Small assembly shops and laboratories put glue on small parts by hand. Beads vary, joints leak, and one person is tied to the job. They need a benchtop three-axis glue dispensing machine that repeats a taught path over a tray of parts, while the operator loads the next tray. A maker sells it from a catalogue, so buyers must be able to set it up, clean it and repair it themselves with ordinary tools.

The first users glue nine small parts at a time, each within 64 x 54 mm. A tray must come back to the same place without new teaching, and must not go in the wrong way round. The glue is cold and comes in standard 300 ml cartridges. It must stop cleanly at the end of each bead. The machine works indoors for one shift a day, and some glue will drip on it.

It is a middle-priced product: cost matters, but not at the expense of a steady bead.

| Need | Target or limit |
|---|---|
| Travel | 300 x 300 mm level, 100 mm vertical |
| Load on the table | 10 kg |
| Load on the vertical axis | 3 kg, with valve and full cartridge |
| Speed | 500 mm/s level, 250 mm/s vertical |
| Return to a taught point | within 0.1 mm |
| Height of work with its tray | 90 mm |
| Space on the bench | 700 x 700 mm, 950 mm high |
| Mass | 40 kg, a lift for two |
| Cartridge | 50 mm across, 215 mm long, nozzle M15 x 1.5 |
| Dispensing tips | Luer |
| Air | 4 to 6 bar |
| Mains | 230 V, IEC C14 inlet |
| Emergency stop or power failure | glue shuts; vertical axis sinks less than 5 mm |
| Volume | 400 a year |

---

## What the loads ask

I accelerate Y and X at 1 m/s², which reaches 500 mm/s in 0.5 s, and Z at 2 m/s². The table with its tray weighs about 3.7 kg, so Y moves 13.7 kg: 14 N, and about 22 N with friction. The vertical axis must also hold its load with the power off.

## Which part moves

| Choice | Taken | Rejected, and why |
|---|---|---|
| Layout | Fixed bridge, moving table | A moving bridge takes beam, columns and head along, about 15 kg, and must be driven on both sides or it racks |
| Support of X | Two columns | An arm on one such column: 90 N at 400 mm tilts it enough to drop the head about 0.5 mm |
| Drive | Toothed belt, 60 mm a turn | A screw of 10 mm lead needs 3000 rpm for 500 mm/s, too fast for a stepper; the belt needs 500 rpm |
| Holding Z | Brake on the motor | A balance spring suits only one load, and the cartridge empties |
| Glue pressure | Air all round the cartridge | Air inside only: 0.6 x 47.1 / (2 x 1.2) = 12 MPa in a plastic wall, for hours |

A moving table also needs no wires.

## Base and bridge

Two side profiles and two cross members make the frame. The 28 x 110 columns stand against its outside, 480 apart, and leave 83 mm beside the 314 mm table. The beam is a closed box, 97 high and 68 deep. With I at least 1.4 million mm⁴, a 90 N head at mid-span bends it at most about 0.002 mm. X acceleration puts 9 N on the columns and sways them about 0.0015 mm, joints not counted.

Dowels locate both columns on the base and the beam's left end. The right end is bolted where it comes to lie, so the frame isn't forced. The Y bed turns about one dowel until Y is square to X.

## One belt axis, used three times

All axes share motor, pulley, idler, tensioner, clamp and sensor. Y and X also share rails and length: 390 mm between wheels, and 45 mm beyond each for motor and tensioner, make 480 mm.

The motor gives 1.2 N m, or 1.2 / 0.00955 = 126 N at the belt. I count on half of it in motion.

| Axis | Needed | Available |
|---|---|---|
| Y | 13.7 kg x 1 + 8 = 22 N | 63 N |
| X | 9 kg x 1 + 8 = 17 N | 63 N |
| Z | 4.2 kg x (9.8 + 2) + 5 = 55 N | 63 N |

The Z brake holds 1 N m, or 105 N. Even with 3 kg hung on besides valve and cartridge, the slide asks only 58 N.

Each Y and X strand is set to 22 N, just what Y needs. Whether none goes slack hangs on the 8 N of friction, an estimate to be measured before release; the shaft has room for 25 N a strand with as much pull, 3 x 25 = 75 N. While the loaded table accelerates near the motor, the shaft carries up to 2 x 22 + 13.7 x 1 + 8 = 66 N, and it is rated for 75 N. At 2 m/s² the strands would need 35 N each, and the shaft would briefly carry about 105 N: too much for a bought motor without an outer bearing. Z's belt has to be worked out to the same rating: the slide's pull of 55 N leaves only 10 N for each strand. I will test all three.

Y and X run on two 12 mm rails with four blocks. With 10 kg at the table's front corner, a block carries 98 x 122 / 58 / 2 + 98 x 157 / 60 / 2 + 25 = 256 N against its 2.84 kN rating. Z has one 15 mm rail.

## Glue and tray

The moving front plate carries cartridge and valve together, so the glue tube between them stays short and never flexes. A needle closes on the edge of an orifice right above the tip. Air at 4 bar lifts the 20 mm piston with 123 N against a 41 N spring, which shuts the valve when air or current fails. A screw sets the lift, 1 mm a turn. The needle's guide lies dry between two seals, with a weep hole, so glue doesn't reach the air side unseen.

The tray sits on two dowels placed 40 mm behind its middle, so it fits one way only. Four corner blocks lead it down onto them.

## Pieces

At 400 a year, extrusion dies pay for the long profiles; moulds would not pay for the small parts.

| Pieces | Material | Process |
|---|---|---|
| Sides, cross members, Y bed and cover, columns, beam, head housing, Z saddle | aluminium 6063-T6 | extruded, sawn, milled or drilled |
| Saddle, table, Y end plates, X carriage, Z plate, holder brackets, belt clamps | aluminium 6061-T6 | milled or drilled |
| Deck, front panel, beam and head covers, hatch, caps | aluminium 5052-H32 | laser, folded where needed |
| Floor, rear panel, regulator and chain brackets, flags | steel DC01 | laser, folded |
| Tray, corner blocks, valve mount | phenolic laminate | routed or milled, tray's hole reamed |
| Cartridge holder, idlers | aluminium 6061-T6 | turned |
| Valve body | aluminium 6061-T6 | sawn square bar, bored |
| Seat, adjuster, outlet adapter, idler axles; needle | stainless 303; 420 | turned; needle hardened and ground |
| Piston, valve cap, tip nut | brass C360 | turned |
| Seal carrier | acetal | turned |
| Tensioners | mild steel S235 | milled |

Motors, rails, belts, drives, supply and pneumatics are bought.

## Cables, air and stop

Cables for X and Z rise inside the right column. Those for Z go on through a chain of 35 mm bend radius, with two air tubes. The 24 V, 14.6 A supply has a peak demand of about 7.3 A. The stop button's two contacts each drop their own relay. Either one cuts drives and solenoid, and the brake closes.

## Assembly and service

Frame, Y bed and Y axis come first, then floor tray with electrics, left column, beam, right column, head, valve and holder. Each belt goes over its idler before the tensioner's screws go in. For service, the front panel and the rear strip's screws come off, and each deck half draws out forward over the electrics. A hatch behind the beam opens to the X motor. The valve comes off with two screws, and dowels bring it back.

## Check against the brief

| Target | Verdict |
|---|---|
| Travel | Met: 300 x 300 x 100. The table is 244 deep, so the field runs 53 mm past its rear edge and 3 mm past its front edge |
| Loads | Not yet met, and to be tested: the drive forces suffice, with the least reserve on Z, 8 N, and the shafts of Y and X carry at most 66 of their rated 75 N, but Z's belt is still to be worked out to that rating |
| Speeds | To be tested: 500 and 250 rpm at the motors |
| Return within 0.1 mm | To be tested. 8 N of friction shifts a motor about 0.012 mm; between two seatings, the tray's play of 0.025 on its dowels can add 0.045 at the front row, 0.012 + 0.045 = 0.057 together. Twice that play would make it 0.102, so the tray's hole is reamed, and its slot milled, to 5.025 |
| Work height 90 | Met: the raised tip stands 101 above the table |
| Bench space | Met: about 625 wide over the gauges, 620 deep from stop button to air tubes (about 660 with the mains plug, which takes some 65 of the 103 mm that 700 leaves behind its inlet), 840 high at the top air tube |
| Mass 40 kg | Estimated at 30 to 35 kg; to be weighed |
| Cartridge, tips, mains | Met: a bore of 51 and 217 of free height take the 50 x 215 cartridge, the adapter its M15 x 1.5 nozzle; 4 mm Luer cone; 230 V by a C14 inlet |
| Air 4 to 6 bar | Met: at 6 bar the holder's thinnest wall sees 0.6 x 54.8 / (2 x 1.6) = 10 MPa, and yields at about 240; at 4 bar 123 - 41 = 82 N are left to open the valve against its seals |
| Stop and power failure | Not yet met. Spring-shut valve and brake; sinking from standstill estimated under 3 mm, to be tested; stopped on its way down at full speed, the slide can run on more than 5 mm. Z needs a motor of 1.9 N m, and the relays must cut its driver a moment after solenoid and brake, with a capacitor to bridge a power failure. Slowing at 10 m/s² then takes 3.1 mm, and 4.2 x (9.8 + 10) - 5 = 78 N of the 1.9 / 0.00955 / 2 = 99 N to count on; how long the driver stays on, whether the slowing starts within 7 ms and how to relieve the shaft, which 78 N alone take past its rated 75, are to be worked out and tested |
| One shift a day | Rails lightly loaded; belts and seals to be tested |
| Nine parts, one way round | Met for parts of the nests' stepped outline: nine nests of 64 x 54, and a tray turned round misses its dowels by 80 mm; another shape needs its own tray. The second tray, to load meanwhile, isn't in the model yet |
| Clean end of each bead | To be tested, as is the bead's steadiness: about 32 mm of passage below the needle's seat stays full of glue |
| Cost at 400 a year | Not costed; dies, pieces and bought parts are to be priced before release |
| Taught path | Not shown: the front panel has a pendant socket, but pendant and control program have yet to be designed |
| Set-up, cleaning, repair | To be tried by buyers; hex keys, a screwdriver and spanners of 13, 18 and 24 mm open the valve |

Weak spots remain. Without encoders, a lost step shows only at the next homing, so the control program must home before each tray and stop if the count is off. Table and head move unguarded near the operator's hands; the guard or interlock they need must be settled before release. The covers stop drips, not washing. The regulators can be turned up to 8.5 bar, so the holder's cap has a 7 bar relief valve.

The model that follows still has the weaker Z motor, a Z driver that is cut at once and a Z belt not yet worked out to its shaft's rating. All three hold up its release, motor and driver first, since a hand may be under the tip.

design.py (build123d, millimetres) builds the pieces and their assembly, and ends with product, the parts list, where each made piece names the folder of its shop programs. Its other words: bodies: what moves as one, the first standing still; joins: how the copies of a body hold; joints: a tree, each at 0 in the pose drawn; holds_by: the pair that keeps a setting, or hand, or load; stops: copies that meet at the end of a range; couples: gears, screws, belts and cables; springs: their two ends; cables: drawn only; order: each copy with the way it comes from, and how far; show: about six seconds of the product at work; slings: cloth or cord fast to two bodies; carries: the load of its use; yearly: how many are made in a year; spec: the ratings, loads, sizes and flows of such a product; drives: what moves each axis; tools: tool points with their payload. Part 1 of 4:

FILE: design.py
"""Benchtop three-axis glue dispensing robot, 300 x 300 x 100 mm of travel."""

import math
from functools import cache

from build123d import *


# ---------------------------------------------------------------- standard sizes
PITCH = {3: 0.5, 4: 0.7, 5: 0.8, 6: 1.0}  # metric coarse threads
CLEAR = {3: 3.4, 4: 4.5, 5: 5.5, 6: 6.6}  # ISO 273 clearance holes
CAP_HEAD = {3: 5.5, 4: 7, 5: 8.5, 6: 10}  # ISO 4762
KEY = {3: 2.5, 4: 3, 5: 4, 6: 5}
G18, G18_PITCH, G14, G14_PITCH = 9.73, 0.907, 13.16, 1.337  # ISO 228 pipe threads G1/8 and G1/4
SHEET, BRACKET_T, BEND_R = 1.5, 3, 1.5  # covers, brackets, and the inside radius of both
DOWEL_D, DOWEL_L, DOWEL_IN, DOWEL_PRESS, DOWEL_SLIP = 5, 12, 8, 4.98, 5.02
SLOT_SLACK = 2  # the second of two dowels lies in a slot, so much longer than wide
CLINCH_D, STANDOFF_L = 4.2, 8  # the shank of self-clinching M3 nuts and standoffs
LEAD_IN, RING_LEAD_IN = 0.5, 30  # an O-ring enters its bore over a cone of so many degrees a side
P_CLIP_8, P_CLIP_18 = dict(d=8, w=10, t=1.2, hole=4.4, screw=12, end=17), dict(d=18, w=12, t=1.4, hole=5.3, screw=17, end=23)

# ---------------------------------------------------------------- base
BASE_X, DECK_Y, DECK_Z = 240, 240, 125  # half width, half length of the open deck, height
STRIP = 20  # top flange of the front and rear panels
BACK_Y = DECK_Y + STRIP
FOOT_D, FOOT_H = 25, 15
FLOOR_Z = FOOT_H + SHEET
SLOPE, SLOPE_L = 35, 82  # the console leans back from upright
NOSE_Y = -BACK_Y - SLOPE_L * math.sin(math.radians(SLOPE))
NOSE_Z = DECK_Z + SHEET - SLOPE_L * math.cos(math.radians(SLOPE))
SIDE_W, SIDE_SEAM, SIDE_WEB, SIDE_BAND, SIDE_TOP, SIDE_FOOT = 34, 28, 4.5, 9, 4.5, 6
SIDE_BANDS_Z = (40, 88)  # the web is thick below and above these, for the column's bolts
CROSS_Y, CROSS_T, CROSS_Z, LEDGE_W, LEDGE_T = 247, 12, 90, 16, 8  # cross members
CROSS_X, CROSS_NOTCH = BASE_X - SIDE_BAND, (BASE_X - SIDE_W - 0.5, DECK_Z - SIDE_TOP - 0.5)
CROSS_SCREWS_Z = (97, 112)
STRIP_SCREWS_X = (-198, -69, 69, 198)
SKIRT_SCREWS_X, SKIRT_SCREW_Z = (-180, -60, 60, 180), 24
FLOOR_FLANGE, FLOOR_FLANGE_X = 14, 200
FEET = [(x, y) for x in (-220, 220) for y in (-275, 235)]
FLOOR_SCREWS = [(x, y) for x in (-220, 220) for y in (-170, -20, 130)]
BEZEL_X, BEZEL_V, BEZEL_W, BEZEL_H, BEZEL_T = 74, 38.5, 188, 70, 1  # V runs down the console
LCD_BOARD, LCD_HOLES, LCD_VIEW = (180, 65), (174, 54), (128, 39)
BUTTONS_X, BUTTON_V, BUTTON_D = (-190, -140, -90), 60, 19  # start, reset, purge
STOP_X = 203
PENDANT_X, PENDANT_Z, PENDANT_D = -120, 44, 16
INLET_X, INLET_Z, INLET_CUT, INLET_SCREWS = -150, 60, (27.5, 47.5), 40  # IEC 60320 C14
FAN_X, FAN_Z, FAN_S, FAN_T, FAN_HOLES = 120, 59.5, 60, 25, 50
SUPPLY_AT = (-130, 50)  # terminals to the rear
DRIVER_X, DRIVERS_Y, DRIVER_SIZE, DRIVER_HOLES = 155, (-150, -20, 110), (75.5, 118, 34), 112  # for Y, X and Z
FLOOR_EARTHS = [(-185, 205), (-99, 205), (-180, -92)]  # the incoming earth has the first stud to itself
BOND_X, BOND_Z, FRAME_BOND_X, LUG_T = -192, 44, -60, 0.8  # earth points of both panels and of the frame
VENTS_AT, VENT_SLOT, VENT_COUNT, VENT_PITCH = (-20, -255), (5, 40), 20, 11
BOARD_AT, BOARD_SIZE, BOARD_T = (-60, -150), (200, 100), 1.6
BOARD_HOLES = [(x, y) for x in (-95, 0, 95) for y in (-45, 45)]
BOARD_Z = FOOT_H + STANDOFF_L
BOARD_PLUGS = {  # the middle of each connector
    "supply": (-80, 41), "power Y": (78, 41), "power X": (62, 41), "power Z": (46, 41),
    "step Y": (93, -22), "step X": (93, -3), "step Z": (93, 16),
    "home Y": (20, 14), "home X": (35, 14), "home Z": (50, 14), "brake": (63, 14), "solenoid": (76, 14), "fan": (-93, 14),
    "display": (45, -42), "stop A": (-26, -42), "stop B": (-14, -42), "buttons": (-44, -42), "pendant": (-70, -42),
}

# ---------------------------------------------------------------- the belt axis, shared by X, Y and Z
# In an axis' own frame the motor's flange lies on z = 0, x runs from the motor to the idler, and z points to the carriage.
MOTOR_S, MOTOR_L, MOTOR_P, MOTOR_PILOT, SHAFT_D, SHAFT_L, SHAFT_FLAT = 56.4, 56, 47.14, 38.1, 8, 21, 7.5  # NEMA 23
MOTOR_SEAT, MOTOR_FRONT, MOTOR_REAR = 38.2, 5, 14
SOCKET_X, SOCKET_DEEP, MOTOR_SOCKET_Z, BRAKE_SOCKET_Z = 34, 5, -48, -76  # keyed sockets on motor and brake
BRAKE_D, BRAKE_L, BRAKE_BAND, BRAKE_SCREW_R = 56, 29, (4, 12), 24  # on the Z motor; its springs hold 1 N m, slide and payload ask 0.55
MOTOR_SCREWS = [(x * MOTOR_P / 2, y * MOTOR_P / 2) for x in (-1, 1) for y in (-1, 1)]
BELT_PITCH, BELT_W, BELT_BACK, BELT_LAND, BELT_TOOTH, TEETH = 3, 15, 0.8, 0.38, 1.15, 20  # HTD 3M
PITCH_R = TEETH * BELT_PITCH / (2 * math.pi)
PULLEY_Z, PULLEY_HUB, PULLEY_HUB_D, PULLEY_FLANGE, PULLEY_FACE = 3.5, 7.5, 17, 1.2, 16.3
BELT_Z = PULLEY_Z + PULLEY_HUB + PULLEY_FLANGE + PULLEY_FACE / 2
WEB = 6
HOME, TRAVEL, Z_TRAVEL = 45, 300, 100  # the carriage's middle at home; the buffers stand 3.5 beyond each end
SPAN, Z_SPAN = 2 * HOME + TRAVEL, 189  # motor to idler
RAIL_Y, RAIL_L, RAIL_PITCH, RAIL_SEAT = 30, 400, 25, 18
RIB_IN, RIB_OUT, SEAT_STOCK = 19.5, 38, 1.5
Z_RAIL_Y, Z_RAIL_L, Z_RAIL_PITCH, Z_RAIL_SEAT = 31, 200, 40, 15
RAIL_12 = dict(w=12, h=8, waist=10, top=13, gap=3, block=(34.7, 27), steel=21.7, holes=(15, 20), deep=3.5, apart=58)
RAIL_15 = dict(w=15, h=10, waist=12.6, top=16, gap=4, block=(42.1, 32), steel=26.7, holes=(20, 25), deep=4, apart=50)
CARRIAGE_Z, CARRIAGE_T, CARRIAGE_L = 31, 8, 94
CARRIAGE_TOP = CARRIAGE_Z + CARRIAGE_T
CLAMP_TEETH, CLAMP_Y, CLAMP_Z, CLAMP_SLIT_Z, CLAMP_SLIT, CLAMP_TOOTH_D = 11, (-2, 14), 11, 12.6, 1.1, 1.9
CLAMP_L = CLAMP_TEETH * BELT_PITCH  # it ends midway between two teeth
CLAMP_SCREWS = [(-12, 2.5), (12, 2.5)]
TENSIONER_X, TENSIONER_W, TENSIONER_T, TENSIONER_LUG = (-24, 33), 18, 4.5, (6, 7)
TENSIONER_SCREWS_X, TENSIONER_STROKE, JACK_Z, JACK_L = (-16, 19), 4, 7, 16  # on Y and X a belt's two strands are set to 44 N together; Z's tension is still to be worked out
IDLER_D, IDLER_FLANGE_D, IDLER_LIP_D, IDLER_LIP, IDLER_TRACK = 16, 22, 9.6, 2, 16
BEARING_D, BEARING_BORE, BEARING_W = 11, 5, 5  # 685-2RS
BEARINGS_Z = IDLER_LIP / 2 + BEARING_W  # their outer faces, from the middle of the belt
AXLE_SPIGOT, AXLE_COLLAR, AXLE_END, AXLE_TAP = 6, 9, BEARINGS_Z - 0.2, 6  # its screw clamps the inner rings
SENSOR_X, FLAG_Y, SENSOR_SCREWS_Y = -26, -13, (-2, 8)
SENSOR_WAY, SENSOR_WAY_D, SENSOR_SOCKET, SENSOR_SOCKET_H = (-37, -5), 10, (-36, 13), 9  # the lead comes through the web with its plug, and is plugged in from the open side
FLAG_L, FLAG_LOW, FLAG_SCREWS_Y = 27, 13, (-2, 8)
BUFFER_D, BUFFER_BORE, BUFFER_H = 14.5, 7.5, 20  # a rubber sleeve on a hardened pin
PIN_D, PIN_L, PIN_Z, PIN_PRESS = 8, 40, 0.5, 7.98


def rail_holes(length, pitch):
    count = length // pitch
    return [(k - (count - 1) / 2) * pitch for k in range(count)]


def block_holes(rail):
    return [(x * rail["holes"][0] / 2, y * rail["holes"][1] / 2) for x in (-1, 1) for y in (-1, 1)]


RAIL_X, Z_RAIL_X = HOME + TRAVEL / 2, HOME + Z_TRAVEL / 2
RAIL_SCREWS = [(RAIL_X + x, y) for y in (-RAIL_Y, RAIL_Y) for x in rail_holes(RAIL_L, RAIL_PITCH)]
Z_RAIL_SCREWS = [(Z_RAIL_X + x, Z_RAIL_Y) for x in rail_holes(Z_RAIL_L, Z_RAIL_PITCH)]
BUFFERS = [(RAIL_X + s * (RAIL_L + BUFFER_D + 1) / 2, RAIL_Y) for s in (-1, 1)]
Z_BUFFERS = [(Z_RAIL_X + s * (Z_RAIL_L + BUFFER_D + 1) / 2, Z_RAIL_Y) for s in (-1, 1)]
BLOCKS = [(s * RAIL_12["apart"] / 2, y) for y in (-RAIL_Y, RAIL_Y) for s in (-1, 1)]
Z_BLOCKS = [(s * RAIL_15["apart"] / 2, Z_RAIL_Y) for s in (-1, 1)]
BLOCK_SCREWS = [(x + u, y + v) for x, y in BLOCKS for u, v in block_holes(RAIL_12)]
Z_BLOCK_SCREWS = [(x + u, y + v) for x, y in Z_BLOCKS for u, v in block_holes(RAIL_15)]
BED_ENDS = (RAIL_X - DECK_Y, RAIL_X + DECK_Y)  # the Y bed and the beam are equally long

# ---------------------------------------------------------------- Y axis and table
BED_Z, BED_HALF, BED_WALL, BED_H, BED_LEDGE = 113, 63, 3, 30, 7
BED_PORT, BED_SCREW_Y, BED_SCREW_HOLE = (50, 25), 233, 6
BED_SCREWS = [(x, y) for x in (-RAIL_Y, RAIL_Y) for y in (-BED_SCREW_Y, BED_SCREW_Y)]
BED_PIVOT = (15, BED_SCREW_Y)  # the bed is swung about this dowel until Y is square to X, then screwed down from above
DECK_W, DECK_X = BASE_X - SIDE_SEAM - BED_HALF - 1, (BASE_X - SIDE_SEAM + BED_HALF) / 2  # each half of the deck
COVER_W, COVER_TOP, COVER_T, COVER_BEAD, COVER_IN, COVER_RIBS, COVER_RIB_PITCH = 124, 45, 2.5, 4.5, 3, 9, 12
END_W, END_T, END_TOP = 128, 8, 160
END_GAP = 1  # between an end plate and the painted panel under it
COVER_PLAY, PAD, PAD_SQUEEZE = (1.2, 0.8), (120, 5, 4), 1.2  # room for the profile's scatter across and upward; foam pads take up its length
COVER_POCKET = COVER_IN + PAD[2] - PAD_SQUEEZE
COVER_POCKET_Z = BED_Z + COVER_TOP - (COVER_BEAD - COVER_PLAY[1]) / 2
SADDLE_ARM, SADDLE_TOP = (64, 75), 51
TABLE_Y, TABLE_SIZE, TABLE_T = 8, (314, 244), 8
TABLE_Z = BED_Z + SADDLE_TOP + TABLE_T
TABLE_SCREWS = [(x * sum(SADDLE_ARM) / 2, y) for x in (-1, 1) for y in (-35, 35)]
TABLE_GRID = (50, 50, 5, 4)  # M4
FIXTURE_SIZE, FIXTURE_T = (266, 208), 25
FIXTURE_DOWELS, FIXTURE_HOLE, FIXTURE_HOLE_DEEP = [(-124, 40), (124, 40)], 5.025, 5  # behind the middle, so that it seats one way round only
NEST_PITCH, NEST_BACK, NEST_DEEP = (84, 74), 89, 18  # the rear row's back wall
NESTS = [(i * NEST_PITCH[0], NEST_BACK - j * NEST_PITCH[1]) for i in (-1, 0, 1) for j in range(3)]
NEST, NEST_STEP, NEST_LEDGE, NEST_CHANNEL, NEST_R = (64, 26), (36, 37), (10, 10, 8), (11, 40, 56), 3.5
CORNER_ARM, CORNER_L, CORNER_H, CORNER_PLAY, CORNER_BEVEL = 16, 32, 15, 0.3, 1
CORNER_SCREWS = [(CORNER_ARM / 2, -CORNER_ARM / 2), (-CORNER_ARM / 2, CORNER_ARM / 2)]

# ---------------------------------------------------------------- bridge
COLUMN_W, COLUMN_Y, BRIDGE_Z, CAP_T = 28, (150, BACK_Y), 520, 3
COLUMN_WALLS, COLUMN_RIBS_Y, COLUMN_RIB = (4.5, 3, 4.5), (186, 218), (6, 8)  # inner, outer, front and rear
COLUMN_X = BASE_X + COLUMN_W
CAP_SCREW_X = COLUMN_X - 4.5
BASE_BOLTS = [(y, z) for y in (165, 230) for z in (31, 103)]
BASE_DOWELS = [(200, 31), (200, 103)]
LOW_WAY, HIGH_WAY = (198, 64, 38, 44), (227, 469, 38, 60)  # cable windows: y, z, width, height
BEAM_Z, BEAM_WEB_Y, X_AXIS_Z, BEAM_WALL, BEAM_LIP = 423, 198, 467, 3, (4, 29)
BEAM_BOLTS, BEAM_PORT = [(y, z) for y in (205, 249) for z in (430, 509)], 5.5
BEAM_DOWELS = [(188, X_AXIS_Z + s * RAIL_Y) for s in (-1, 1)]  # at its left end only: the right end is bolted where it comes to lie
HATCH_X, HATCH_WINDOW, HATCH_SIZE, HATCH_SCREWS = 20, (100, 60), (124, 72), (112, 40)  # with room for a hand at the motor's plug
FASCIA_TOP, FASCIA_RETURN, FASCIA_SCREW_X, FASCIA_SCREWS_Z = 508, 9, 261, (437, 487)
FASCIA_SLOTS, FASCIA_SLOT_DEEP = [(BEAM_Z - 0.5, BEAM_Z + 3.5), (FASCIA_TOP - 3.5, FASCIA_TOP + 0.5)], 8  # in the columns, for its folded edges
X_ARMS, X_ARM_TOP = ((-55, -46), (43.5, 52.5)), 52
CHAIN_Y, CHAIN_W, CHAIN_H, CHAIN_WALL, CHAIN_PITCH, CHAIN_BEND_X = 225, 42, 20, 1.5, 21.6, 86
CHAIN_LINKS = (9, 5, 9)  # lower run, bend, upper run
CHAIN_R = CHAIN_PITCH / (2 * math.sin(math.pi / (2 * CHAIN_LINKS[1])))
CHAIN_LOW, CHAIN_HIGH = BRIDGE_Z + CHAIN_H / 2, BRIDGE_Z + CHAIN_H / 2 + 2 * CHAIN_R
CHAIN_START, CHAIN_END = (CHAIN_BEND_X - n * CHAIN_PITCH for n in CHAIN_LINKS[::2])
CHAIN_FOOT = [(CHAIN_START + 4, CHAIN_Y + s * 27) for s in (-1, 1)]
CHAIN_HEAD = [(CHAIN_END + 8, CHAIN_Y + s * 12) for s in (-1, 1)]
CHAIN_WAY = (-145, 227, 40, 28)  # in the top of the beam
WAY_R, EDGING_T, EDGING_LIP = 8, 1, 1.5  # corners and rubber lining of the three cable windows

# ---------------------------------------------------------------- head
HEAD_X, HEAD_HALF, HEAD_Z = -137, 52, (342, 657)
HEAD_BACK = BEAM_WEB_Y - X_ARM_TOP
HEAD_DEEP, HEAD_WALL, HEAD_BEAD = 74, 2.5, (6.5, 7, 42)
Z_MOTOR_X, Z_MOTOR_Z, Z_RIB = -17, 575, (20, 41)
HEAD_SCREWS = [(x, X_AXIS_Z + sum(arm) / 2) for x in (-34, 38) for arm in X_ARMS]  # x from the head's middle
HOOD_Y, HOOD_HALF = 64, 36
HOOD_SCREWS = [(s * x, HEAD_BACK - d) for s in (-1, 1) for x, d in ((30, WEB / 2 + 0.5), (HEAD_HALF - 3.5, HEAD_BEAD[2]))]
SLIDE_LEG, SLIDE_Y, SLIDE_T, SLIDE_NECK, SLIDE_SHOULDER = (37.5, 44.5), 52, 8, 38, 556
SLIDE_SCREWS = [(s * sum(SLIDE_LEG) / 2, z) for s in (-1, 1) for z in (495, 545)]
SLIDE_GRID = [(s * 33, 383 + 15 * k) for s in (-1, 1) for k in range(4)] + [(s * 22, 651) for s in (-1, 1)]
SHELF_X, SHELF_DROP, SHELF_SCREWS = (20, 50), 24, [(28, 574), (42, 574)]  # chain bracket
SHELF_Z = CHAIN_HIGH - CHAIN_H / 2
SOLENOID_X, SOLENOID_Z, SOLENOID_HOLES = 14, 628, 30
TUBE_CLIP_Z = 470  # holds the valve's two air tubes on the head's right side

# ---------------------------------------------------------------- cartridge holder; its heights from the lower bracket's top
HOLDER_X, HOLDER_Y, HOLDER_Z, UPPER_RING_Z = -42, 15, 520, 645
# Tube, base and cap are the pressure vessel: the air stands all round the cartridge, whose wall carries no load.
RING_W, RING_FRONT, RING_T, RING_PLAY, RING_SCREWS_X = 68, 34, 8, 0.3, (-23, -12.5)
TUBE_D, TUBE_BORE, TUBE_Z, HOLDER_PITCH = 58, 51, (10, 239), 1.5
TUBE_NOSE, TUBE_MOUTH = (56, 3), (54.8, 5)  # diameter and length of the end that meets the gasket, and of the bore for the base's O-ring
PLUG_NECK, PLUG_NECK_L, PLUG_BEVEL, PLUG_THREAD, PLUG_TOP, PLUG_BORE = 30, 14, 6, 54, 22, 20
PLUG_SEAL = (51.6, 13, 3)  # root, height and width of its groove, which is the thread's relief too
LID_D, LID_Z, LID_THREAD_L, VENT_AT = 63, (219, 249), 17, (12, 12)
CARTRIDGE_D, CARTRIDGE_L, CARTRIDGE_WALL, NOZZLE_D, NOZZLE_L = 49.5, 215, 1.2, 15, 16  # 300 ml, nozzle M15 x 1.5
GASKET_D, GASKET_BORE, GASKET_T, GASKET_SQUEEZE = 56, 44, 3, 0.6
LID_FLOOR = TUBE_Z[1] + GASKET_T - GASKET_SQUEEZE
OUTLET_D, OUTLET_Z, OUTLET_WAY, OUTLET_CORE, OUTLET_SEAL_Z = PLUG_BORE - 0.1, (-20, PLUG_TOP), 6, 13.5, -2
GROOVE_16 = (16.6, 2.6)  # root and width, for an O-ring 16 x 2 in a bore of 20
NOZZLE_TIP, WASHER_D = (13, 2.5), 13  # the plain end of the nozzle presses on a rubber washer
OUTLET_FLOOR = PLUG_TOP - NOZZLE_L - GASKET_T + GASKET_SQUEEZE

# ---------------------------------------------------------------- valve; its heights from the body's underside
VALVE_Y, VALVE_Z, VALVE_S, VALVE_L, VALVE_EDGE = 25, 320, 30, 105, 1.5
VALVE_THREAD, CYLINDER_D, VALVE_CAP_THREAD, FINE = 16, 20, 22, 1
VALVE_BORES, NEEDLE_WAY = ((14, 11), (12, 30), (10, 44)), 4.5  # diameter and where its cone begins; stepped, so that no O-ring is pushed over a port
SEAT_THREAD_L, CARRIER_Z, CYLINDER_Z, CYLINDER_TOP, CAP_THREAD_Z, CAP_SEAL = 9, (30.1, 54), 58, 82, 94, (23.4, 2.6)
GLUE_PORT_Z, AIR_PORTS_Z, WEEP_Z = 24, (62, 88), 42
VALVE_SCREWS = [(s * 11.5, z) for s in (-1, 1) for z in (12, 76)]
MOUNT_EARS, MOUNT_L, MOUNT_SCREWS = (54, 40), 95, [(-21, 29), (21, 29)]
MOUNT_DOWELS, MOUNT_DOWEL, MOUNT_PRESS, MOUNT_SLIP, MOUNT_HOLE_DEEP = [(-11, 30), (-11, 88)], (4, 20), 3.98, 4.02, 5  # through the mount, into valve body and Z plate
SEAT_D, SEAT_FLATS, SEAT_HEAD, SEAT_NOSE, SEAT_WAY, SEAT_CONE_Z, ORIFICE = 20, 18, 8, (10, 20), 5, -14, 1.5
SEAT_SPIGOT, SEAT_SLEEVE, SEAT_PORT = 17, (11, 30), 4  # the sleeve holds the seal carrier in; the glue runs round it and in by a cross hole
GROOVE_DEEP, SEAL_GROOVE_W, SEAT_SEAL_Z, CARRIER_SEALS_Z, CARRIER_STEP_Z = 1.25, 2, 14, (36, 48.5), 40  # for O-rings of 1.5 cord
LUER_D, LUER_L, LUER_TAPER = 4, 8, 0.06  # ISO 80369-7 male cone
NEEDLE_D, NEEDLE_GUIDE, NEEDLE_TOP, NEEDLE_THREAD, NEEDLE_DOG, NEEDLE_HOLE = 3, 3.05, 77, 11, (2.3, 2.5), (1.2, 62)
NEEDLE_LIFT, MOST_LIFT, LIP_SEAL = 0.5, 2, (6, 3)  # the lift as set, and with the adjuster drawn back
PISTON_Z, PISTON_T, PISTON_TAP_Z, PISTON_BOSS, PISTON_FLATS, PISTON_TOP = 68, 7, 75.5, 6, 5, 80
STOP_NOSE, CAP_NECK, CAP_LEAD_IN, CAP_HEAD_D, CAP_HEAD_H, CAP_FLATS = 15, 20, 0.35, 26, 5, 24
ADJUSTER_D, ADJUSTER_Z, ADJUSTER_THREAD_Z, ADJUSTER_STEM, CAP_TAP_Z = 12, (91, 124), 101, 5, 99
SPRING_BORE, SPRING_BORE_TOP, ADJUSTER_SEAL = 10, 97, (7.5, 94)  # an O-ring on the adjuster shuts the upper air chamber
RETURN_D, RETURN_WIRE = 9, 1.2
TIP_NUT_D, TIP_NUT_FLATS, TIP_NUT_Z, TIP_NUT_LIP, TIP_NUT_BORE = 14, 13, (-24.5, -10), 1.5, 6.3
TIP_Z = -47

# ---------------------------------------------------------------- air supply on the right column
REGULATOR_X, REGULATOR_Y, REGULATORS_Z = 300, sum(COLUMN_RIBS_Y) / 2, (286, 170)  # the brackets' shelves
REGULATOR_NECK, REGULATOR_PORT_Z, REGULATOR_HALF = 30, -19, 20
PERCH_W, PERCH_UP, PERCH_SCREW_Z = 46, 30, 21
SHUTOFF_Z, SHUTOFF_D, SHUTOFF_CLIP_Z = (453, 516), P_CLIP_18["d"], 480
SHUTOFF_X, SHUTOFF_Y = COLUMN_X + SHUTOFF_D / 2 + P_CLIP_18["t"], COLUMN_RIBS_Y[0] - P_CLIP_18["screw"]

# ---------------------------------------------------------------- catalogue sizes of power supply, stop button and gauge
PSU_L = 215  # length
PSU_W = 115  # width
PSU_H = 30  # height
PSU_HOLES = [[-75.0, -25.0], [-75.0, 25.0], [75.0, -25.0], [75.0, 25.0]]  # threaded holes in the base, x and y
PSU_THREAD = 4  # their thread
PSU_SCREW_IN = 4  # how deep a screw may enter the base
PSU_ENDS = 9  # screw terminals
PSU_PITCH = 9.5  # terminals, centre to centre
PSU_STEP = 17  # length of the terminals' end
PSU_VENTS = [14, 12]  # ventilation holes along and across
PSU_VENT_X = 26.5  # middle of the ventilation holes
PSU_FAN = [60]  # fan diameter; none if it cools by itself
ESTOP_D = 22  # threaded body in the hole
ESTOP_COLLAR = 29.5  # collar diameter
ESTOP_COLLAR_H = 11  # collar height
ESTOP_HEAD = 40  # mushroom head diameter
ESTOP_HEAD_H = 19  # head height
ESTOP_RISE = 39  # head's top above the panel, without a key
ESTOP_TRAVEL = 5  # travel to the latch
ESTOP_KEY_D = 0  # lock barrel in the head, 0 for twist release
ESTOP_PANEL = 2
ESTOP_MAX_PANEL = 5  # thickest panel
ESTOP_NUT = 29  # fixing ring diameter
ESTOP_NUT_H = 6  # fixing ring height
ESTOP_DEEP = 47  # depth behind the panel's front, without solder tabs
ESTOP_BLOCK_W = 10  # width of one contact block
ESTOP_BLOCK_L = 38  # length of the contact blocks
ESTOP_BLOCKS = 2  # contact blocks side by side
ESTOP_SCREW = 5.5  # head of a terminal screw, turned from behind (0: solder tabs)
ESTOP_TERM_W = 0  # solder tab's width (0: screw terminals)
ESTOP_TERM_T = 0  # solder tab's thickness
ESTOP_TERM_L = 0  # solder tab's length
GAUGE_D = 39  # outside diameter of the case
GAUGE_DEPTH = 26  # depth of the case
GAUGE_TD = 9.73  # thread diameter
GAUGE_PITCH = 0.907  # thread pitch
GAUGE_TL = 10  # length of the stud with its tip
GAUGE_TIP = 2  # length of the tip that centres the washer
GAUGE_TIPD = 4  # diameter of the tip
GAUGE_SW = 14  # across the spanner flats
GAUGE_NECK = 8  # from the thread's shoulder to the back of the case
GAUGE_REST = 135  # pointer at zero, anticlockwise from the top

UP, DOWN, FRONT, BACK, LEFT, RIGHT = (0, 0, 1), (0, 0, -1), (0, -1, 0), (0, 1, 0), (-1, 0, 0), (1, 0, 0)
LOW, HIGH = (Align.CENTER, Align.CENTER, Align.MIN), (Align.CENTER, Align.CENTER, Align.MAX)
SUPPLY_SCREWS = [(SUPPLY_AT[0] - y, SUPPLY_AT[1] + x) for x, y in PSU_HOLES]
CONSOLE = Plane((0, -BACK_Y, DECK_Z + SHEET), x_dir=RIGHT, z_dir=(0, -math.cos(math.radians(SLOPE)), math.sin(math.radians(SLOPE))))
Y_AXIS = Plane((0, RAIL_X, BED_Z), x_dir=FRONT, z_dir=UP)
X_AXIS = Plane((-RAIL_X, BEAM_WEB_Y, X_AXIS_Z), x_dir=RIGHT, z_dir=FRONT)
Z_AXIS = Plane((HEAD_X + Z_MOTOR_X, HEAD_BACK, Z_MOTOR_Z), x_dir=DOWN, z_dir=FRONT)


# ================================================================ features
def at(point, way=UP):
    """A place whose z axis points the given way."""
    return Location(Plane(origin=point, z_dir=way))


def on(z, points):
    return [(x, y, z) for x, y in points]


def grid(size, centre=(0, 0)):
    return [(centre[0] + x * size[0] / 2, centre[1] + y * size[1] / 2) for x in (-1, 1) for y in (-1, 1)]


def within(frame, points):
    """Points of the machine, in the frame of an axis."""
    return [tuple(frame.to_local_coords(Vector(p))) for p in points]


def holes(points, way, d, depth):
    """Round holes into a face that looks the given way."""
    with Locations(*[at(p, way) for p in points]):
        Cylinder(d / 2, depth, align=HIGH, mode=Mode.SUBTRACT)


def tapped(points, way, d, depth):
    """Blind threads; the tap drill goes three pitches deeper."""
    holes(points, way, d - PITCH[d], depth + 3 * PITCH[d])
    holes(points, way, d, depth)


def counterbored(points, way, d, depth, sink):
    holes(points, way, CLEAR[d], depth)
    holes(points, way, CAP_HEAD[d] + 0.5, sink)


def countersunk(points, way, d, depth):
    holes(points, way, CLEAR[d], depth)
    with Locations(*[at(p, way) for p in points]):
        Cone(0, 1.125 * d, 1.125 * d, align=HIGH, mode=Mode.SUBTRACT)


def lead_in(point, way, d):
    with Locations(at(point, way)):
        Cone(d / 2, d / 2 + LEAD_IN, LEAD_IN, align=HIGH, mode=Mode.SUBTRACT)


def ring_lead(wide, narrow):
    """The length of an O-ring's lead-in between two diameters."""
    return (wide - narrow) / 2 / math.tan(math.radians(RING_LEAD_IN))


def hole_and_slot(points, way, d, depth):
    """Seats for two dowels: the hole locates, and the slot, which points at it, only clocks."""
    first, second = (Vector(p) for p in points)
    holes([first], way, d, depth)
    with BuildSketch(Plane(second, x_dir=second - first, z_dir=way)) as slot:
        SlotCenterToCenter(SLOT_SLACK, d)
    extrude(slot.sketch, amount=-depth, mode=Mode.SUBTRACT)


def groove(d, root, z, width):
    """Corners of a groove in a rising outside profile."""
    return [(d, z - width / 2), (root, z - width / 2), (root, z + width / 2), (d, z + width / 2)]


def box(x, y, z, mode=Mode.ADD):
    with Locations((sum(x) / 2, sum(y) / 2, sum(z) / 2)):
        Box(abs(x[1] - x[0]), abs(y[1] - y[0]), abs(z[1] - z[0]), mode=mode)


def rect(u, v, mode=Mode.ADD):
    with Locations((sum(u) / 2, sum(v) / 2)):
        Rectangle(abs(u[1] - u[0]), abs(v[1] - v[0]), mode=mode)


def rod(d, z, mode=Mode.ADD):
    with Locations((0, 0, min(z))):
        Cylinder(d / 2, abs(z[1] - z[0]), align=LOW, mode=mode)


def hexagon(flats, z, mode=Mode.ADD):
    with BuildSketch(Plane.XY.offset(z[0])) as outline:
        RegularPolygon(flats / 2, 6, major_radius=False)
    extrude(outline.sketch, amount=z[1] - z[0], mode=mode)


def window(plane, centre, size, r, depth):
    with BuildSketch(plane) as outline:
        with Locations(centre):
            RectangleRounded(*size, r)
    extrude(outline.sketch, amount=depth, mode=Mode.SUBTRACT)


def turned(*profile):
    """A solid of revolution about z, from corners (diameter, z)."""
    with BuildPart() as part:
        with BuildSketch(Plane.XZ):
            with BuildLine():
                Polyline(*[(d / 2, z) for d, z in profile], close=True)
            make_face()
        revolve(axis=Axis.Z)
    return part.part


def folded(plane, corners, reach, thickness=SHEET):
    """Bent sheet: one of its faces runs through the corners, the metal lies to the left, and it reaches both ways from the plane."""
    points = [Vector(*p) for p in corners]
    sides = [Vector(a.Y - b.Y, b.X - a.X).normalized() for a, b in zip(points, points[1:])]
    pairs = list(zip([sides[0], *sides], [*sides, sides[-1]]))
    other = [p + (a + b) * (thickness / (1 + a.dot(b))) for p, (a, b) in zip(points, pairs)]
    with BuildPart() as part:
        with BuildSketch(plane) as section:
            with BuildLine():
                Polyline(*points, *other[::-1], close=True)
            make_face()
            for p, q, (a, b) in list(zip(points, other, pairs))[1:-1]:
                outer, inner = (p, q) if a.cross(b).Z > 0 else (q, p)
                fillet(section.vertices().sort_by_distance(inner)[0], BEND_R)
                fillet(section.vertices().sort_by_distance(outer)[0], BEND_R + thickness)
        extrude(amount=reach, both=True)
    return part.part


def soften(section, r=0.5):
    """Rounds the corners of an extruded section, as its die needs."""
    faces = section.face()
    return faces.fillet_2d(r, [v for v in faces.vertices() if sum(e.geom_type == GeomType.LINE and v.distance_to(e) < 1e-6 for e in faces.edges()) == 2])


# ================================================================ base
def side_section():
    """The right side profile, seen along y."""
    with BuildSketch() as section:
        rect((BASE_X - SIDE_WEB, BASE_X), (FLOOR_Z, DECK_Z))
        rect((BASE_X - SIDE_W, BASE_X), (DECK_Z - SIDE_TOP, DECK_Z - SHEET))
        rect((BASE_X - SIDE_SEAM, BASE_X), (DECK_Z - SIDE_TOP, DECK_Z))  # the deck lies in the rebate
        rect((BASE_X - SIDE_W, BASE_X), (FLOOR_Z, FLOOR_Z + SIDE_FOOT))
        rect((CROSS_X, BASE_X), (FLOOR_Z, SIDE_BANDS_Z[0]))
        rect((CROSS_X, BASE_X), (SIDE_BANDS_Z[1], DECK_Z))
    return soften(section.sketch, 0.4)


def side(cable_way):
    console = CONSOLE.offset(-SHEET)
    top, knee = (console.from_local_coords((0, -v, 0)) for v in (SHEET * math.tan(math.radians(90 - SLOPE) / 2), SLOPE_L - SHEET * math.tan(math.radians(SLOPE) / 2)))
    with BuildPart() as part:
        with BuildSketch(Plane.XZ.offset(SHEET - BACK_Y)):
            add(side_section())
        extrude(amount=BACK_Y - NOSE_Y - 2 * SHEET)
        with BuildSketch(Plane.YZ) as outline:  # the ends follow the inside of the panels
            Polygon((knee.Y, 0), (BACK_Y - SHEET, 0), (BACK_Y - SHEET, DECK_Z), (top.Y, DECK_Z), (knee.Y, knee.Z), align=None)
            fillet(outline.vertices().filter_by(lambda v: v.Y > 1), 2)
        extrude(amount=BASE_X, mode=Mode.INTERSECT)
        countersunk([(BASE_X, s * CROSS_Y, z) for s in (-1, 1) for z in CROSS_SCREWS_Z], RIGHT, 5, SIDE_BAND)
        holes([(BASE_X, y, z) for y, z in BASE_BOLTS], RIGHT, 6, SIDE_BAND)
        holes([(BASE_X, y, z) for y, z in BASE_DOWELS], RIGHT, DOWEL_PRESS, SIDE_BAND)
        holes([(x, y, FLOOR_Z) for x, y in FEET if x > 0], DOWN, 6, SIDE_FOOT)
        holes([(x, y, FLOOR_Z) for x, y in FLOOR_SCREWS if x > 0], DOWN, 4, SIDE_FOOT)
        if cable_way:
            window(Plane.YZ.offset(BASE_X), LOW_WAY[:2], LOW_WAY[2:], WAY_R, -SIDE_WEB)
    return part.part


def make_right_side():
    return side(cable_way=True)


def make_left_side():
    with BuildPart() as part:
        add(side(cable_way=False))
        mirror(about=Plane.YZ, mode=Mode.REPLACE)
    return part.part


def cross_section():
    with BuildSketch() as section:
        rect((CROSS_Y - CROSS_T / 2, CROSS_Y + CROSS_T / 2), (CROSS_Z, DECK_Z - SHEET))
        rect((CROSS_Y - CROSS_T / 2 - LEDGE_W, CROSS_Y), (BED_Z - LEDGE_T, BED_Z))  # the Y bed lies on the ledge
    return soften(section.sketch)


def make_cross_member():
    with BuildPart() as part:
        with BuildSketch(Plane.YZ):
            add(cross_section())
        extrude(amount=CROSS_X, both=True)
        for s in (-1, 1):
            box((s * CROSS_NOTCH[0], s * CROSS_X), (0, BACK_Y), (CROSS_NOTCH[1], DECK_Z), Mode.SUBTRACT)
            tapped([(s * CROSS_X, CROSS_Y, z) for z in CROSS_SCREWS_Z], (s, 0, 0), 5, 13)
        tapped([(x, CROSS_Y, DECK_Z - SHEET) for x in STRIP_SCREWS_X], UP, 4, 9)
        holes([(x, y, BED_Z) for x, y in BED_SCREWS if y > 0], UP, 5, LEDGE_T)
        holes(on(BED_Z, [BED_PIVOT]), UP, DOWEL_PRESS, LEDGE_T)
        holes([(SENSOR_WAY[1], RAIL_X - SENSOR_WAY[0], BED_Z)], UP, SENSOR_WAY_D, LEDGE_T)
        tapped([(FRAME_BOND_X, CROSS_Y, CROSS_Z)], DOWN, 4, 9)
    return part.part


def make_deck():
    """One half; with the front panel off it draws out forward, and lays the electrics open."""
    with BuildPart() as part:
        with BuildSketch():
            RectangleRounded(DECK_W, 2 * (BACK_Y - 4), 2)
            with Locations(*[(x - DECK_X, s * CROSS_Y) for x in STRIP_SCREWS_X if x > 0 for s in (-1, 1)]):
                Circle(CLEAR[4] / 2, mode=Mode.SUBTRACT)
            Circle(4 / 2, mode=Mode.SUBTRACT)  # flush earth stud
        extrude(amount=SHEET)
    return part.part


def make_floor():
    front, rear = NOSE_Y + SHEET, BACK_Y - SHEET
    with BuildPart() as part:
        add(folded(Plane.YZ, [(front, FOOT_H + FLOOR_FLANGE), (front, FOOT_H), (rear, FOOT_H), (rear, FOOT_H + FLOOR_FLANGE)], FLOOR_FLANGE_X))
        box((-BASE_X, BASE_X), (front + BEND_R + SHEET + 1, rear - BEND_R - SHEET - 1), (FOOT_H, FLOOR_Z))
        for s in (-1, 1):  # shuts the columns from below
            box((s * BASE_X, s * COLUMN_X), COLUMN_Y, (FOOT_H, FLOOR_Z))
        holes(on(FLOOR_Z, FEET), UP, CLEAR[6], SHEET)
        holes(on(FLOOR_Z, FLOOR_SCREWS + SUPPLY_SCREWS), UP, CLEAR[4], SHEET)
        holes([(DRIVER_X, y + s * DRIVER_HOLES / 2, FLOOR_Z) for y in DRIVERS_Y for s in (-1, 1)], UP, CLINCH_D, SHEET)
        holes([(BOARD_AT[0] + x, BOARD_AT[1] + y, FLOOR_Z) for x, y in BOARD_HOLES], UP, CLINCH_D, SHEET)
        holes(on(FLOOR_Z, FLOOR_EARTHS), UP, 4, SHEET)
        for y, way in ((front, FRONT), (rear, BACK)):
            holes([(x, y, SKIRT_SCREW_Z) for x in SKIRT_SCREWS_X], way, CLINCH_D, SHEET)
        with BuildSketch(Plane.XY.offset(FOOT_H)):
            with Locations(VENTS_AT), GridLocations(VENT_PITCH, 1, VENT_COUNT, 1):
                SlotOverall(VENT_SLOT[1], VENT_SLOT[0], rotation=90)
        extrude(amount=SHEET, mode=Mode.SUBTRACT)
    return part.part


def make_front_panel():
    top = DECK_Z + SHEET
    with BuildPart() as part:
        add(folded(Plane.YZ, [(-DECK_Y - 0.5, top), (-BACK_Y, top), (NOSE_Y, NOSE_Z), (NOSE_Y, FOOT_H)], BASE_X))
        holes([(x, -CROSS_Y, top) for x in STRIP_SCREWS_X], UP, CLEAR[4], SHEET)
        holes([(x, NOSE_Y, SKIRT_SCREW_Z) for x in SKIRT_SCREWS_X], FRONT, CLEAR[3], SHEET)
        holes([(PENDANT_X, NOSE_Y, PENDANT_Z)], FRONT, PENDANT_D + 0.2, SHEET)
        holes([(BOND_X, NOSE_Y, BOND_Z)], FRONT, 4, SHEET)
        with BuildSketch(CONSOLE):
            with Locations((BEZEL_X, -BEZEL_V)):
                RectangleRounded(LCD_VIEW[0] + 2, LCD_VIEW[1] + 2, 1)
                with GridLocations(*LCD_HOLES, 2, 2):
                    Circle(CLINCH_D / 2)
            with Locations(*[(x, -BUTTON_V) for x in BUTTONS_X]):
                Circle(BUTTON_D / 2 + 0.1)
            with Locations((STOP_X, -BUTTON_V)):
                Circle(ESTOP_D / 2 + 0.15)
        extrude(amount=-SHEET, mode=Mode.SUBTRACT)
    return part.part


def make_bezel():
    with BuildPart() as part:
        with BuildSketch():
            RectangleRounded(BEZEL_W, BEZEL_H, 3)
            RectangleRounded(*LCD_VIEW, 1, mode=Mode.SUBTRACT)
        extrude(amount=BEZEL_T)
    return part.part


def make_rear_panel():
    top = DECK_Z + SHEET
    with BuildPart() as part:
        add(folded(Plane.YZ, [(BACK_Y, FOOT_H), (BACK_Y, top), (DECK_Y + 0.5, top)], BASE_X - 0.2))
        holes([(x, CROSS_Y, top) for x in STRIP_SCREWS_X], UP, CLEAR[4], SHEET)
        holes([(x, BACK_Y, SKIRT_SCREW_Z) for x in SKIRT_SCREWS_X], BACK, CLEAR[3], SHEET)
        holes([(BOND_X, BACK_Y, BOND_Z)], BACK, 4, SHEET)
        with BuildSketch(Plane.XZ.offset(-BACK_Y)):
            with Locations((INLET_X, INLET_Z)):
                RectangleRounded(*INLET_CUT, 2)
                with GridLocations(INLET_SCREWS, 1, 2, 1):
                    Circle(CLINCH_D / 2)
            with Locations((FAN_X, FAN_Z)):
                with GridLocations(FAN_HOLES, FAN_HOLES, 2, 2):
                    Circle(CLEAR[4] / 2)
                for k in range(-3, 4):
                    with Locations((0, 7 * k)):
                        SlotOverall(2 * round(math.sqrt(27**2 - (7 * k) ** 2)), 4)
        extrude(amount=SHEET, mode=Mode.SUBTRACT)
    return part.part


def make_controller_board():
    with BuildPart() as part:
        with BuildSketch():
            Rectangle(*BOARD_SIZE)
            with Locations(*BOARD_HOLES):
                Circle(3.2 / 2, mode=Mode.SUBTRACT)
        extrude(amount=BOARD_T)
    return part.part


# ================================================================ the belt axis
def drive_seats(span, rail_screws, buffers, seat):
    """What the web of every axis has: the motor's pilot and threads, the seats of the buffers' pins, and the threads for rails, tensioner and sensor."""
    holes([(0, 0, WEB + 1)], UP, MOTOR_SEAT, WEB + 1)
    holes(on(seat, MOTOR_SCREWS), UP, 4, seat)
    holes(on(seat, MOTOR_SCREWS), UP, CLEAR[4], seat - WEB - 1)
    tapped(on(seat, rail_screws), UP, 3, 8)
    holes(on(seat, buffers), UP, PIN_PRESS, seat)
    holes([(span + x, 0, WEB) for x in TENSIONER_SCREWS_X], UP, 4, WEB)
    holes([(SENSOR_X, y, WEB) for y in SENSOR_SCREWS_Y], UP, 3, WEB)
    holes(on(WEB, [SENSOR_WAY]), UP, SENSOR_WAY_D, WEB)


def twin_rail_seats():
    """Both seats are milled to one height; the first rail lies against a shoulder."""
    box(BED_ENDS, (-RAIL_Y - RAIL_12["w"] / 2, RIB_OUT), (RAIL_SEAT, RAIL_SEAT + SEAT_STOCK), Mode.SUBTRACT)
    drive_seats(SPAN, RAIL_SCREWS, BUFFERS, RAIL_SEAT)


def carriage_holes(block_screws):
    counterbored(on(CARRIAGE_TOP, block_screws + CLAMP_SCREWS), UP, 3, CARRIAGE_T, 3)
    tapped([(-CARRIAGE_L / 2, y, CARRIAGE_Z + CARRIAGE_T / 2) for y in FLAG_SCREWS_Y], LEFT, 3, 6)


def make_tensioner():
    with BuildPart() as part:
        with BuildSketch():
            with Locations((sum(TENSIONER_X) / 2, 0)):
                RectangleRounded(TENSIONER_X[1] - TENSIONER_X[0], TENSIONER_W, 2)
        extrude(amount=TENSIONER_T + TENSIONER_LUG[1])
        box((TENSIONER_X[0], TENSIONER_X[1] - TENSIONER_LUG[0]), (-TENSIONER_W, TENSIONER_W), (TENSIONER_T, 20), Mode.SUBTRACT)
        with BuildSketch():
            with Locations(*[(x, 0) for x in TENSIONER_SCREWS_X]):
                SlotCenterToCenter(TENSIONER_STROKE, CLEAR[4])
            Circle(AXLE_SPIGOT / 2)
        extrude(amount=TENSIONER_T, mode=Mode.SUBTRACT)
        holes([(TENSIONER_X[1], 0, JACK_Z)], RIGHT, 3, TENSIONER_LUG[0])  # the jack screw pushes on the head of the outer screw
    return part.part


def make_idler_axle():
    foot, spigot, journal = WEB + TENSIONER_T - BELT_Z, AXLE_SPIGOT + 0.03, BEARING_BORE - 0.01
    with BuildPart() as part:
        add(turned((0, foot - 4.3), (spigot - 0.8, foot - 4.3), (spigot, foot - 3.9), (spigot, foot), (AXLE_COLLAR, foot), (AXLE_COLLAR, -BEARINGS_Z - 1),
                   (6.6, -BEARINGS_Z - 1), (6.6, -BEARINGS_Z), (journal, -BEARINGS_Z), (journal, AXLE_END - 0.3), (journal - 0.6, AXLE_END), (0, AXLE_END)))
        tapped([(0, 0, AXLE_END)], UP, 3, AXLE_TAP)
    return part.part


def make_idler():
    """The lip between its two bearings locates it both ways."""
    inner, outer, seat = IDLER_TRACK / 2, IDLER_TRACK / 2 + PULLEY_FLANGE, BEARING_D - 0.01
    half = [(IDLER_D, inner), (IDLER_FLANGE_D, inner), (IDLER_FLANGE_D, outer), (seat + 1, outer), (seat, outer - LEAD_IN), (seat, IDLER_LIP / 2), (IDLER_LIP_D, IDLER_LIP / 2)]
    return turned(*half, *[(d, -z) for d, z in half[::-1]])


CLAMP_BACK = PITCH_R + BELT_BACK - 0.04


def clamp_teeth():
    return [(x, PITCH_R - BELT_LAND - BELT_TOOTH + CLAMP_TOOTH_D / 2 - 0.05) for x in rail_holes(CLAMP_L, BELT_PITCH)]


def make_belt_clamp():
    """The belt is pushed edgeways into the toothed slit, which squeezes it 7% and leaves it no lash; the carriage shuts it in."""
    with BuildPart() as part:
        box((-CLAMP_L / 2, CLAMP_L / 2), CLAMP_Y, (CLAMP_Z, CARRIAGE_Z))
        holes(on(CARRIAGE_Z, clamp_teeth()), UP, CLAMP_TOOTH_D, CARRIAGE_Z - CLAMP_SLIT_Z)
        with Locations(*on(CLAMP_SLIT_Z, clamp_teeth())):  # the drill's point
            Cone(0, CLAMP_TOOTH_D / 2, 0.35, align=HIGH, mode=Mode.SUBTRACT)
        box((-CLAMP_L, CLAMP_L), (CLAMP_BACK - CLAMP_SLIT, CLAMP_BACK), (CLAMP_SLIT_Z, CARRIAGE_Z), Mode.SUBTRACT)
        tapped(on(CARRIAGE_Z, CLAMP_SCREWS), UP, 3, 7)
    return part.part


def make_flag():
    root = -CARRIAGE_L / 2
    with BuildPart() as part:
        add(folded(Plane.XY.offset((FLAG_LOW + CARRIAGE_TOP) / 2), [(root - FLAG_L, FLAG_Y - SHEET / 2), (root, FLAG_Y - SHEET / 2), (root, FLAG_SCREWS_Y[1] + 5)], (CARRIAGE_TOP - FLAG_LOW) / 2))
        box((root - 10, 0), (-20, 20), (0, CARRIAGE_Z), Mode.SUBTRACT)  # passes over pulley and belt
        holes([(root, y, CARRIAGE_Z + CARRIAGE_T / 2) for y in FLAG_SCREWS_Y], RIGHT, CLEAR[3], SHEET)
    return part.part


# ================================================================ Y axis and table
def bed_section():
    ledge = DECK_Z - SHEET - BED_Z
    with BuildSketch() as section:
        rect((0, BED_HALF), (0, WEB))
        rect((RIB_IN, RIB_OUT), (0, RAIL_SEAT + SEAT_STOCK))
        rect((BED_HALF - BED_WALL, BED_HALF), (0, BED_H))
        rect((BED_HALF, BED_HALF + BED_LEDGE), (ledge - BED_WALL, ledge))
        rect((BED_PORT[0] - 4.5, BED_HALF), (2 * BED_PORT[1] - BED_H + 1, BED_H))  # takes the end plate's screw
        mirror(about=Plane.YZ)
    return soften(section.sketch)


def make_y_bed():
    with BuildPart() as part:
        with BuildSketch(Plane.YZ.offset(BED_ENDS[0])):
            add(bed_section())
        extrude(amount=2 * DECK_Y)
        twin_rail_seats()
        for s, x in zip((-1, 1), BED_ENDS):
            tapped([(x, y * BED_PORT[0], BED_PORT[1]) for y in (-1, 1)], (s, 0, 0), 4, 10)
        holes(within(Y_AXIS, on(BED_Z, BED_SCREWS)), DOWN, BED_SCREW_HOLE, RAIL_SEAT)
        holes(within(Y_AXIS, on(BED_Z, [BED_PIVOT])), DOWN, DOWEL_SLIP, WEB)
    return part.part


def cover_section():
    with BuildSketch() as section:
        rect(((COVER_BEAD - COVER_W) / 2, (COVER_W - COVER_BEAD) / 2), (-COVER_T, 0))
        with Locations((0, -COVER_BEAD / 2)), GridLocations(COVER_W - COVER_BEAD, 1, 2, 1):
            Circle(COVER_BEAD / 2)
        with Locations((0, 1)), GridLocations(COVER_RIB_PITCH, 1, COVER_RIBS, 1):
            Circle(1.5, mode=Mode.SUBTRACT)
    return section.face()


def make_y_cover():
    with BuildPart() as part:
        with BuildSketch(Plane.XZ):
            add(cover_section())
        extrude(amount=DECK_Y + COVER_IN, both=True)
    return part.part


def make_y_end_plate():
    with BuildPart() as part:
        with BuildSketch(Plane.XZ) as outline:
            rect((-END_W / 2, END_W / 2), (DECK_Z + SHEET + END_GAP, END_TOP))
            fillet(outline.vertices().group_by(Axis.Y)[-1], 1.5)
        extrude(amount=END_T)
        with BuildSketch(Plane.XZ):  # the cover's end lies in this pocket
            with Locations((0, COVER_POCKET_Z)):
                SlotOverall(COVER_W + COVER_PLAY[0], COVER_BEAD + COVER_PLAY[1])
        extrude(amount=COVER_POCKET, mode=Mode.SUBTRACT)
        holes([(s * BED_PORT[0], 0, BED_Z + BED_PORT[1]) for s in (-1, 1)], BACK, CLEAR[4], END_T)
    return part.part


def make_y_saddle():
    ends = (-CARRIAGE_L / 2, CARRIAGE_L / 2)
    with BuildPart() as part:
        box(ends, (-SADDLE_ARM[1], SADDLE_ARM[1]), (CARRIAGE_Z, SADDLE_TOP))
        box(ends, (-SADDLE_ARM[0], SADDLE_ARM[0]), (CARRIAGE_TOP, SADDLE_TOP), Mode.SUBTRACT)
        carriage_holes(BLOCK_SCREWS)
        tapped([(y, x, SADDLE_TOP) for x, y in TABLE_SCREWS], UP, 5, 10)
    return part.part


def corner_places():
    return [Location((x * (FIXTURE_SIZE[0] / 2 + CORNER_PLAY), y * (FIXTURE_SIZE[1] / 2 + CORNER_PLAY), 0), 90 * k) for k, (x, y) in enumerate(((1, 1), (-1, 1), (-1, -1), (1, -1)))]


def corner_screws():
    return [tuple((place * Pos(p)).position)[:2] for place in corner_places() for p in CORNER_SCREWS]

def make_table():
    with BuildPart() as part:
        with BuildSketch():
            RectangleRounded(*TABLE_SIZE, 3)
            with GridLocations(*TABLE_GRID):
                Circle(4 / 2, mode=Mode.SUBTRACT)
        extrude(amount=-TABLE_T)
        holes(on(0, corner_screws()), UP, 4, TABLE_T)
        holes(on(0, FIXTURE_DOWELS), UP, DOWEL_PRESS, TABLE_T)
        countersunk(on(0, TABLE_SCREWS), UP, 5, TABLE_T)
    return part.part


def make_fixture():
    ledge_x = NEST[0] / 2 - NEST_LEDGE[0]
    with BuildSketch() as mouth:
        rect((-NEST[0] / 2, NEST[0] / 2), (-NEST[1], 0))
        rect((-NEST_STEP[0] / 2, NEST_STEP[0] / 2), (-NEST_STEP[1], 0))
        rect((-NEST_CHANNEL[0] / 2, NEST_CHANNEL[0] / 2), (-NEST_CHANNEL[2] + 2, 0))
        fillet(mouth.vertices(), NEST_R)
    with BuildSketch() as floor:
        add(mouth.sketch)
        rect((ledge_x, NEST[0]), (-NEST_STEP[1], NEST_LEDGE[1] - NEST[1]), Mode.SUBTRACT)
        fillet(floor.vertices().filter_by(lambda v: v.X > ledge_x - 0.1 and v.Y < NEST_LEDGE[1] - NEST[1] + 0.1 and (v.X > NEST[0] / 2 - 0.1 or v.Y > -NEST[1] + 0.1)), NEST_R)
        rect((NEST_STEP[0] / 2, ledge_x), (-NEST[1] - NEST_R, -NEST[1]), Mode.SUBTRACT)
        fillet(floor.vertices().sort_by_distance((ledge_x, -NEST[1], 0))[0], NEST_R - 0.4)
    with BuildPart() as part:
        with BuildSketch():
            RectangleRounded(*FIXTURE_SIZE, NEST_R + 0.5)
        extrude(amount=FIXTURE_T)
        for outline, depth in ((mouth, NEST_LEDGE[2]), (floor, NEST_DEEP)):
            with BuildSketch(Plane.XY.offset(FIXTURE_T)):
                with Locations(*NESTS):
                    add(outline.sketch)
            extrude(amount=-depth, mode=Mode.SUBTRACT)
        with BuildSketch():  # the work's lead drops through here
            with Locations(*[(x, y - sum(NEST_CHANNEL[1:]) / 2) for x, y in NESTS]):
                SlotOverall(NEST_CHANNEL[2] - NEST_CHANNEL[1], NEST_CHANNEL[0], rotation=90)
        extrude(amount=FIXTURE_T, mode=Mode.SUBTRACT)
        hole_and_slot(on(0, FIXTURE_DOWELS), DOWN, FIXTURE_HOLE, FIXTURE_HOLE_DEEP)
    return part.part


def make_corner_block():
    """Its bevel leads the fixture down onto the two dowels."""
    with BuildPart() as part:
        with BuildSketch() as outline:
            rect((CORNER_ARM - CORNER_L, CORNER_ARM), (CORNER_ARM - CORNER_L, CORNER_ARM))
            rect((-CORNER_L, 0), (-CORNER_L, 0), Mode.SUBTRACT)
            fillet(outline.vertices().sort_by_distance((0, 0, 0))[1:], 1.5)
            fillet(outline.vertices().sort_by_distance((0, 0, 0))[0], NEST_R)
        extrude(amount=CORNER_H)
        chamfer(part.edges().group_by(Axis.Z)[-1], CORNER_BEVEL)
        counterbored(on(CORNER_H, CORNER_SCREWS), UP, 4, CORNER_H, 5.5)
    return part.part


# ================================================================ bridge
def column_section():
    inner, outer, ends = COLUMN_WALLS
    with BuildSketch() as section:
        rect((BASE_X, COLUMN_X), COLUMN_Y)
        rect((BASE_X + inner, COLUMN_X - outer), (COLUMN_Y[0] + ends, COLUMN_Y[1] - ends), Mode.SUBTRACT)
        for y in COLUMN_RIBS_Y:
            rect((COLUMN_X - outer - COLUMN_RIB[0], COLUMN_X), (y - COLUMN_RIB[1] / 2, y + COLUMN_RIB[1] / 2))
    return soften(section.sketch, 1)


def column(*dowel_pairs):
    inner, outer, ends = COLUMN_WALLS
    with BuildPart() as part:
        with BuildSketch(Plane.XY.offset(FLOOR_Z)):
            add(column_section())
        extrude(amount=BRIDGE_Z - CAP_T - FLOOR_Z)
        holes([(BASE_X, y, z) for y, z in BASE_BOLTS + BEAM_BOLTS], LEFT, CLEAR[6], inner)
        holes([(COLUMN_X, y, z) for y, z in BASE_BOLTS + BEAM_BOLTS], RIGHT, 11, outer)  # the bolts go in here
        for pair in dowel_pairs:
            hole_and_slot([(BASE_X, y, z) for y, z in pair], LEFT, DOWEL_SLIP, inner)
        holes([(FASCIA_SCREW_X, COLUMN_Y[0], z) for z in FASCIA_SCREWS_Z], FRONT, 3, ends)
        for slot in FASCIA_SLOTS:
            box((BASE_X, COLUMN_X), (COLUMN_Y[0], COLUMN_Y[0] + FASCIA_SLOT_DEEP), slot, Mode.SUBTRACT)
        tapped([(CAP_SCREW_X, y, BRIDGE_Z - CAP_T) for y in COLUMN_RIBS_Y], UP, 3, 8)
    return part.part


def make_left_column():
    with BuildPart() as part:
        add(column(BASE_DOWELS, BEAM_DOWELS))
        mirror(about=Plane.YZ, mode=Mode.REPLACE)
    return part.part


def make_right_column():
    with BuildPart() as part:
        add(column(BASE_DOWELS))
        for way in (LOW_WAY, HIGH_WAY):
            window(Plane.YZ.offset(BASE_X), way[:2], way[2:], WAY_R, COLUMN_WALLS[0])
        holes([(COLUMN_X, y, z + PERCH_SCREW_Z) for y in COLUMN_RIBS_Y for z in REGULATORS_Z], RIGHT, 4, COLUMN_WALLS[1] + COLUMN_RIB[0])
        holes([(COLUMN_X, COLUMN_RIBS_Y[0], SHUTOFF_CLIP_Z)], RIGHT, 5, COLUMN_WALLS[1] + COLUMN_RIB[0])
    return part.part


def make_right_column_cap():
    middle = sum(COLUMN_Y) / 2
    with BuildPart() as part:
        with BuildSketch():
            RectangleRounded(COLUMN_W, COLUMN_Y[1] - COLUMN_Y[0], 1)
        extrude(amount=-CAP_T)
        countersunk([(CAP_SCREW_X - BASE_X - COLUMN_W / 2, y - middle, 0) for y in COLUMN_RIBS_Y], UP, 3, CAP_T)
    return part.part


def make_left_column_cap():
    with BuildPart() as part:
        add(make_right_column_cap())
        mirror(about=Plane.YZ, mode=Mode.REPLACE)
    return part.part


def beam_section():
    low, high, rear = BEAM_Z - X_AXIS_Z, BRIDGE_Z - X_AXIS_Z, BEAM_WEB_Y - BACK_Y
    ports = [(z - X_AXIS_Z, BEAM_WEB_Y - y) for y, z in BEAM_BOLTS]
    with BuildSketch() as section:
        rect((low, high), (rear, WEB))
        rect((low + BEAM_WALL, high - BEAM_WALL), (rear + BEAM_WALL, 0), Mode.SUBTRACT)
        rect((high - BEAM_LIP[0], high), (0, BEAM_LIP[1]))
        for s in (-1, 1):
            rect((s * RIB_IN, s * RIB_OUT), (0, RAIL_SEAT + SEAT_STOCK))
        for u, v in ports:
            rect((low, u + BEAM_PORT) if u < 0 else (u - BEAM_PORT, high), (rear, v + BEAM_PORT) if v < rear / 2 else (v - BEAM_PORT, 0))
        with Locations(*ports):
            Circle((6 - PITCH[6]) / 2, mode=Mode.SUBTRACT)
    return soften(section.sketch)
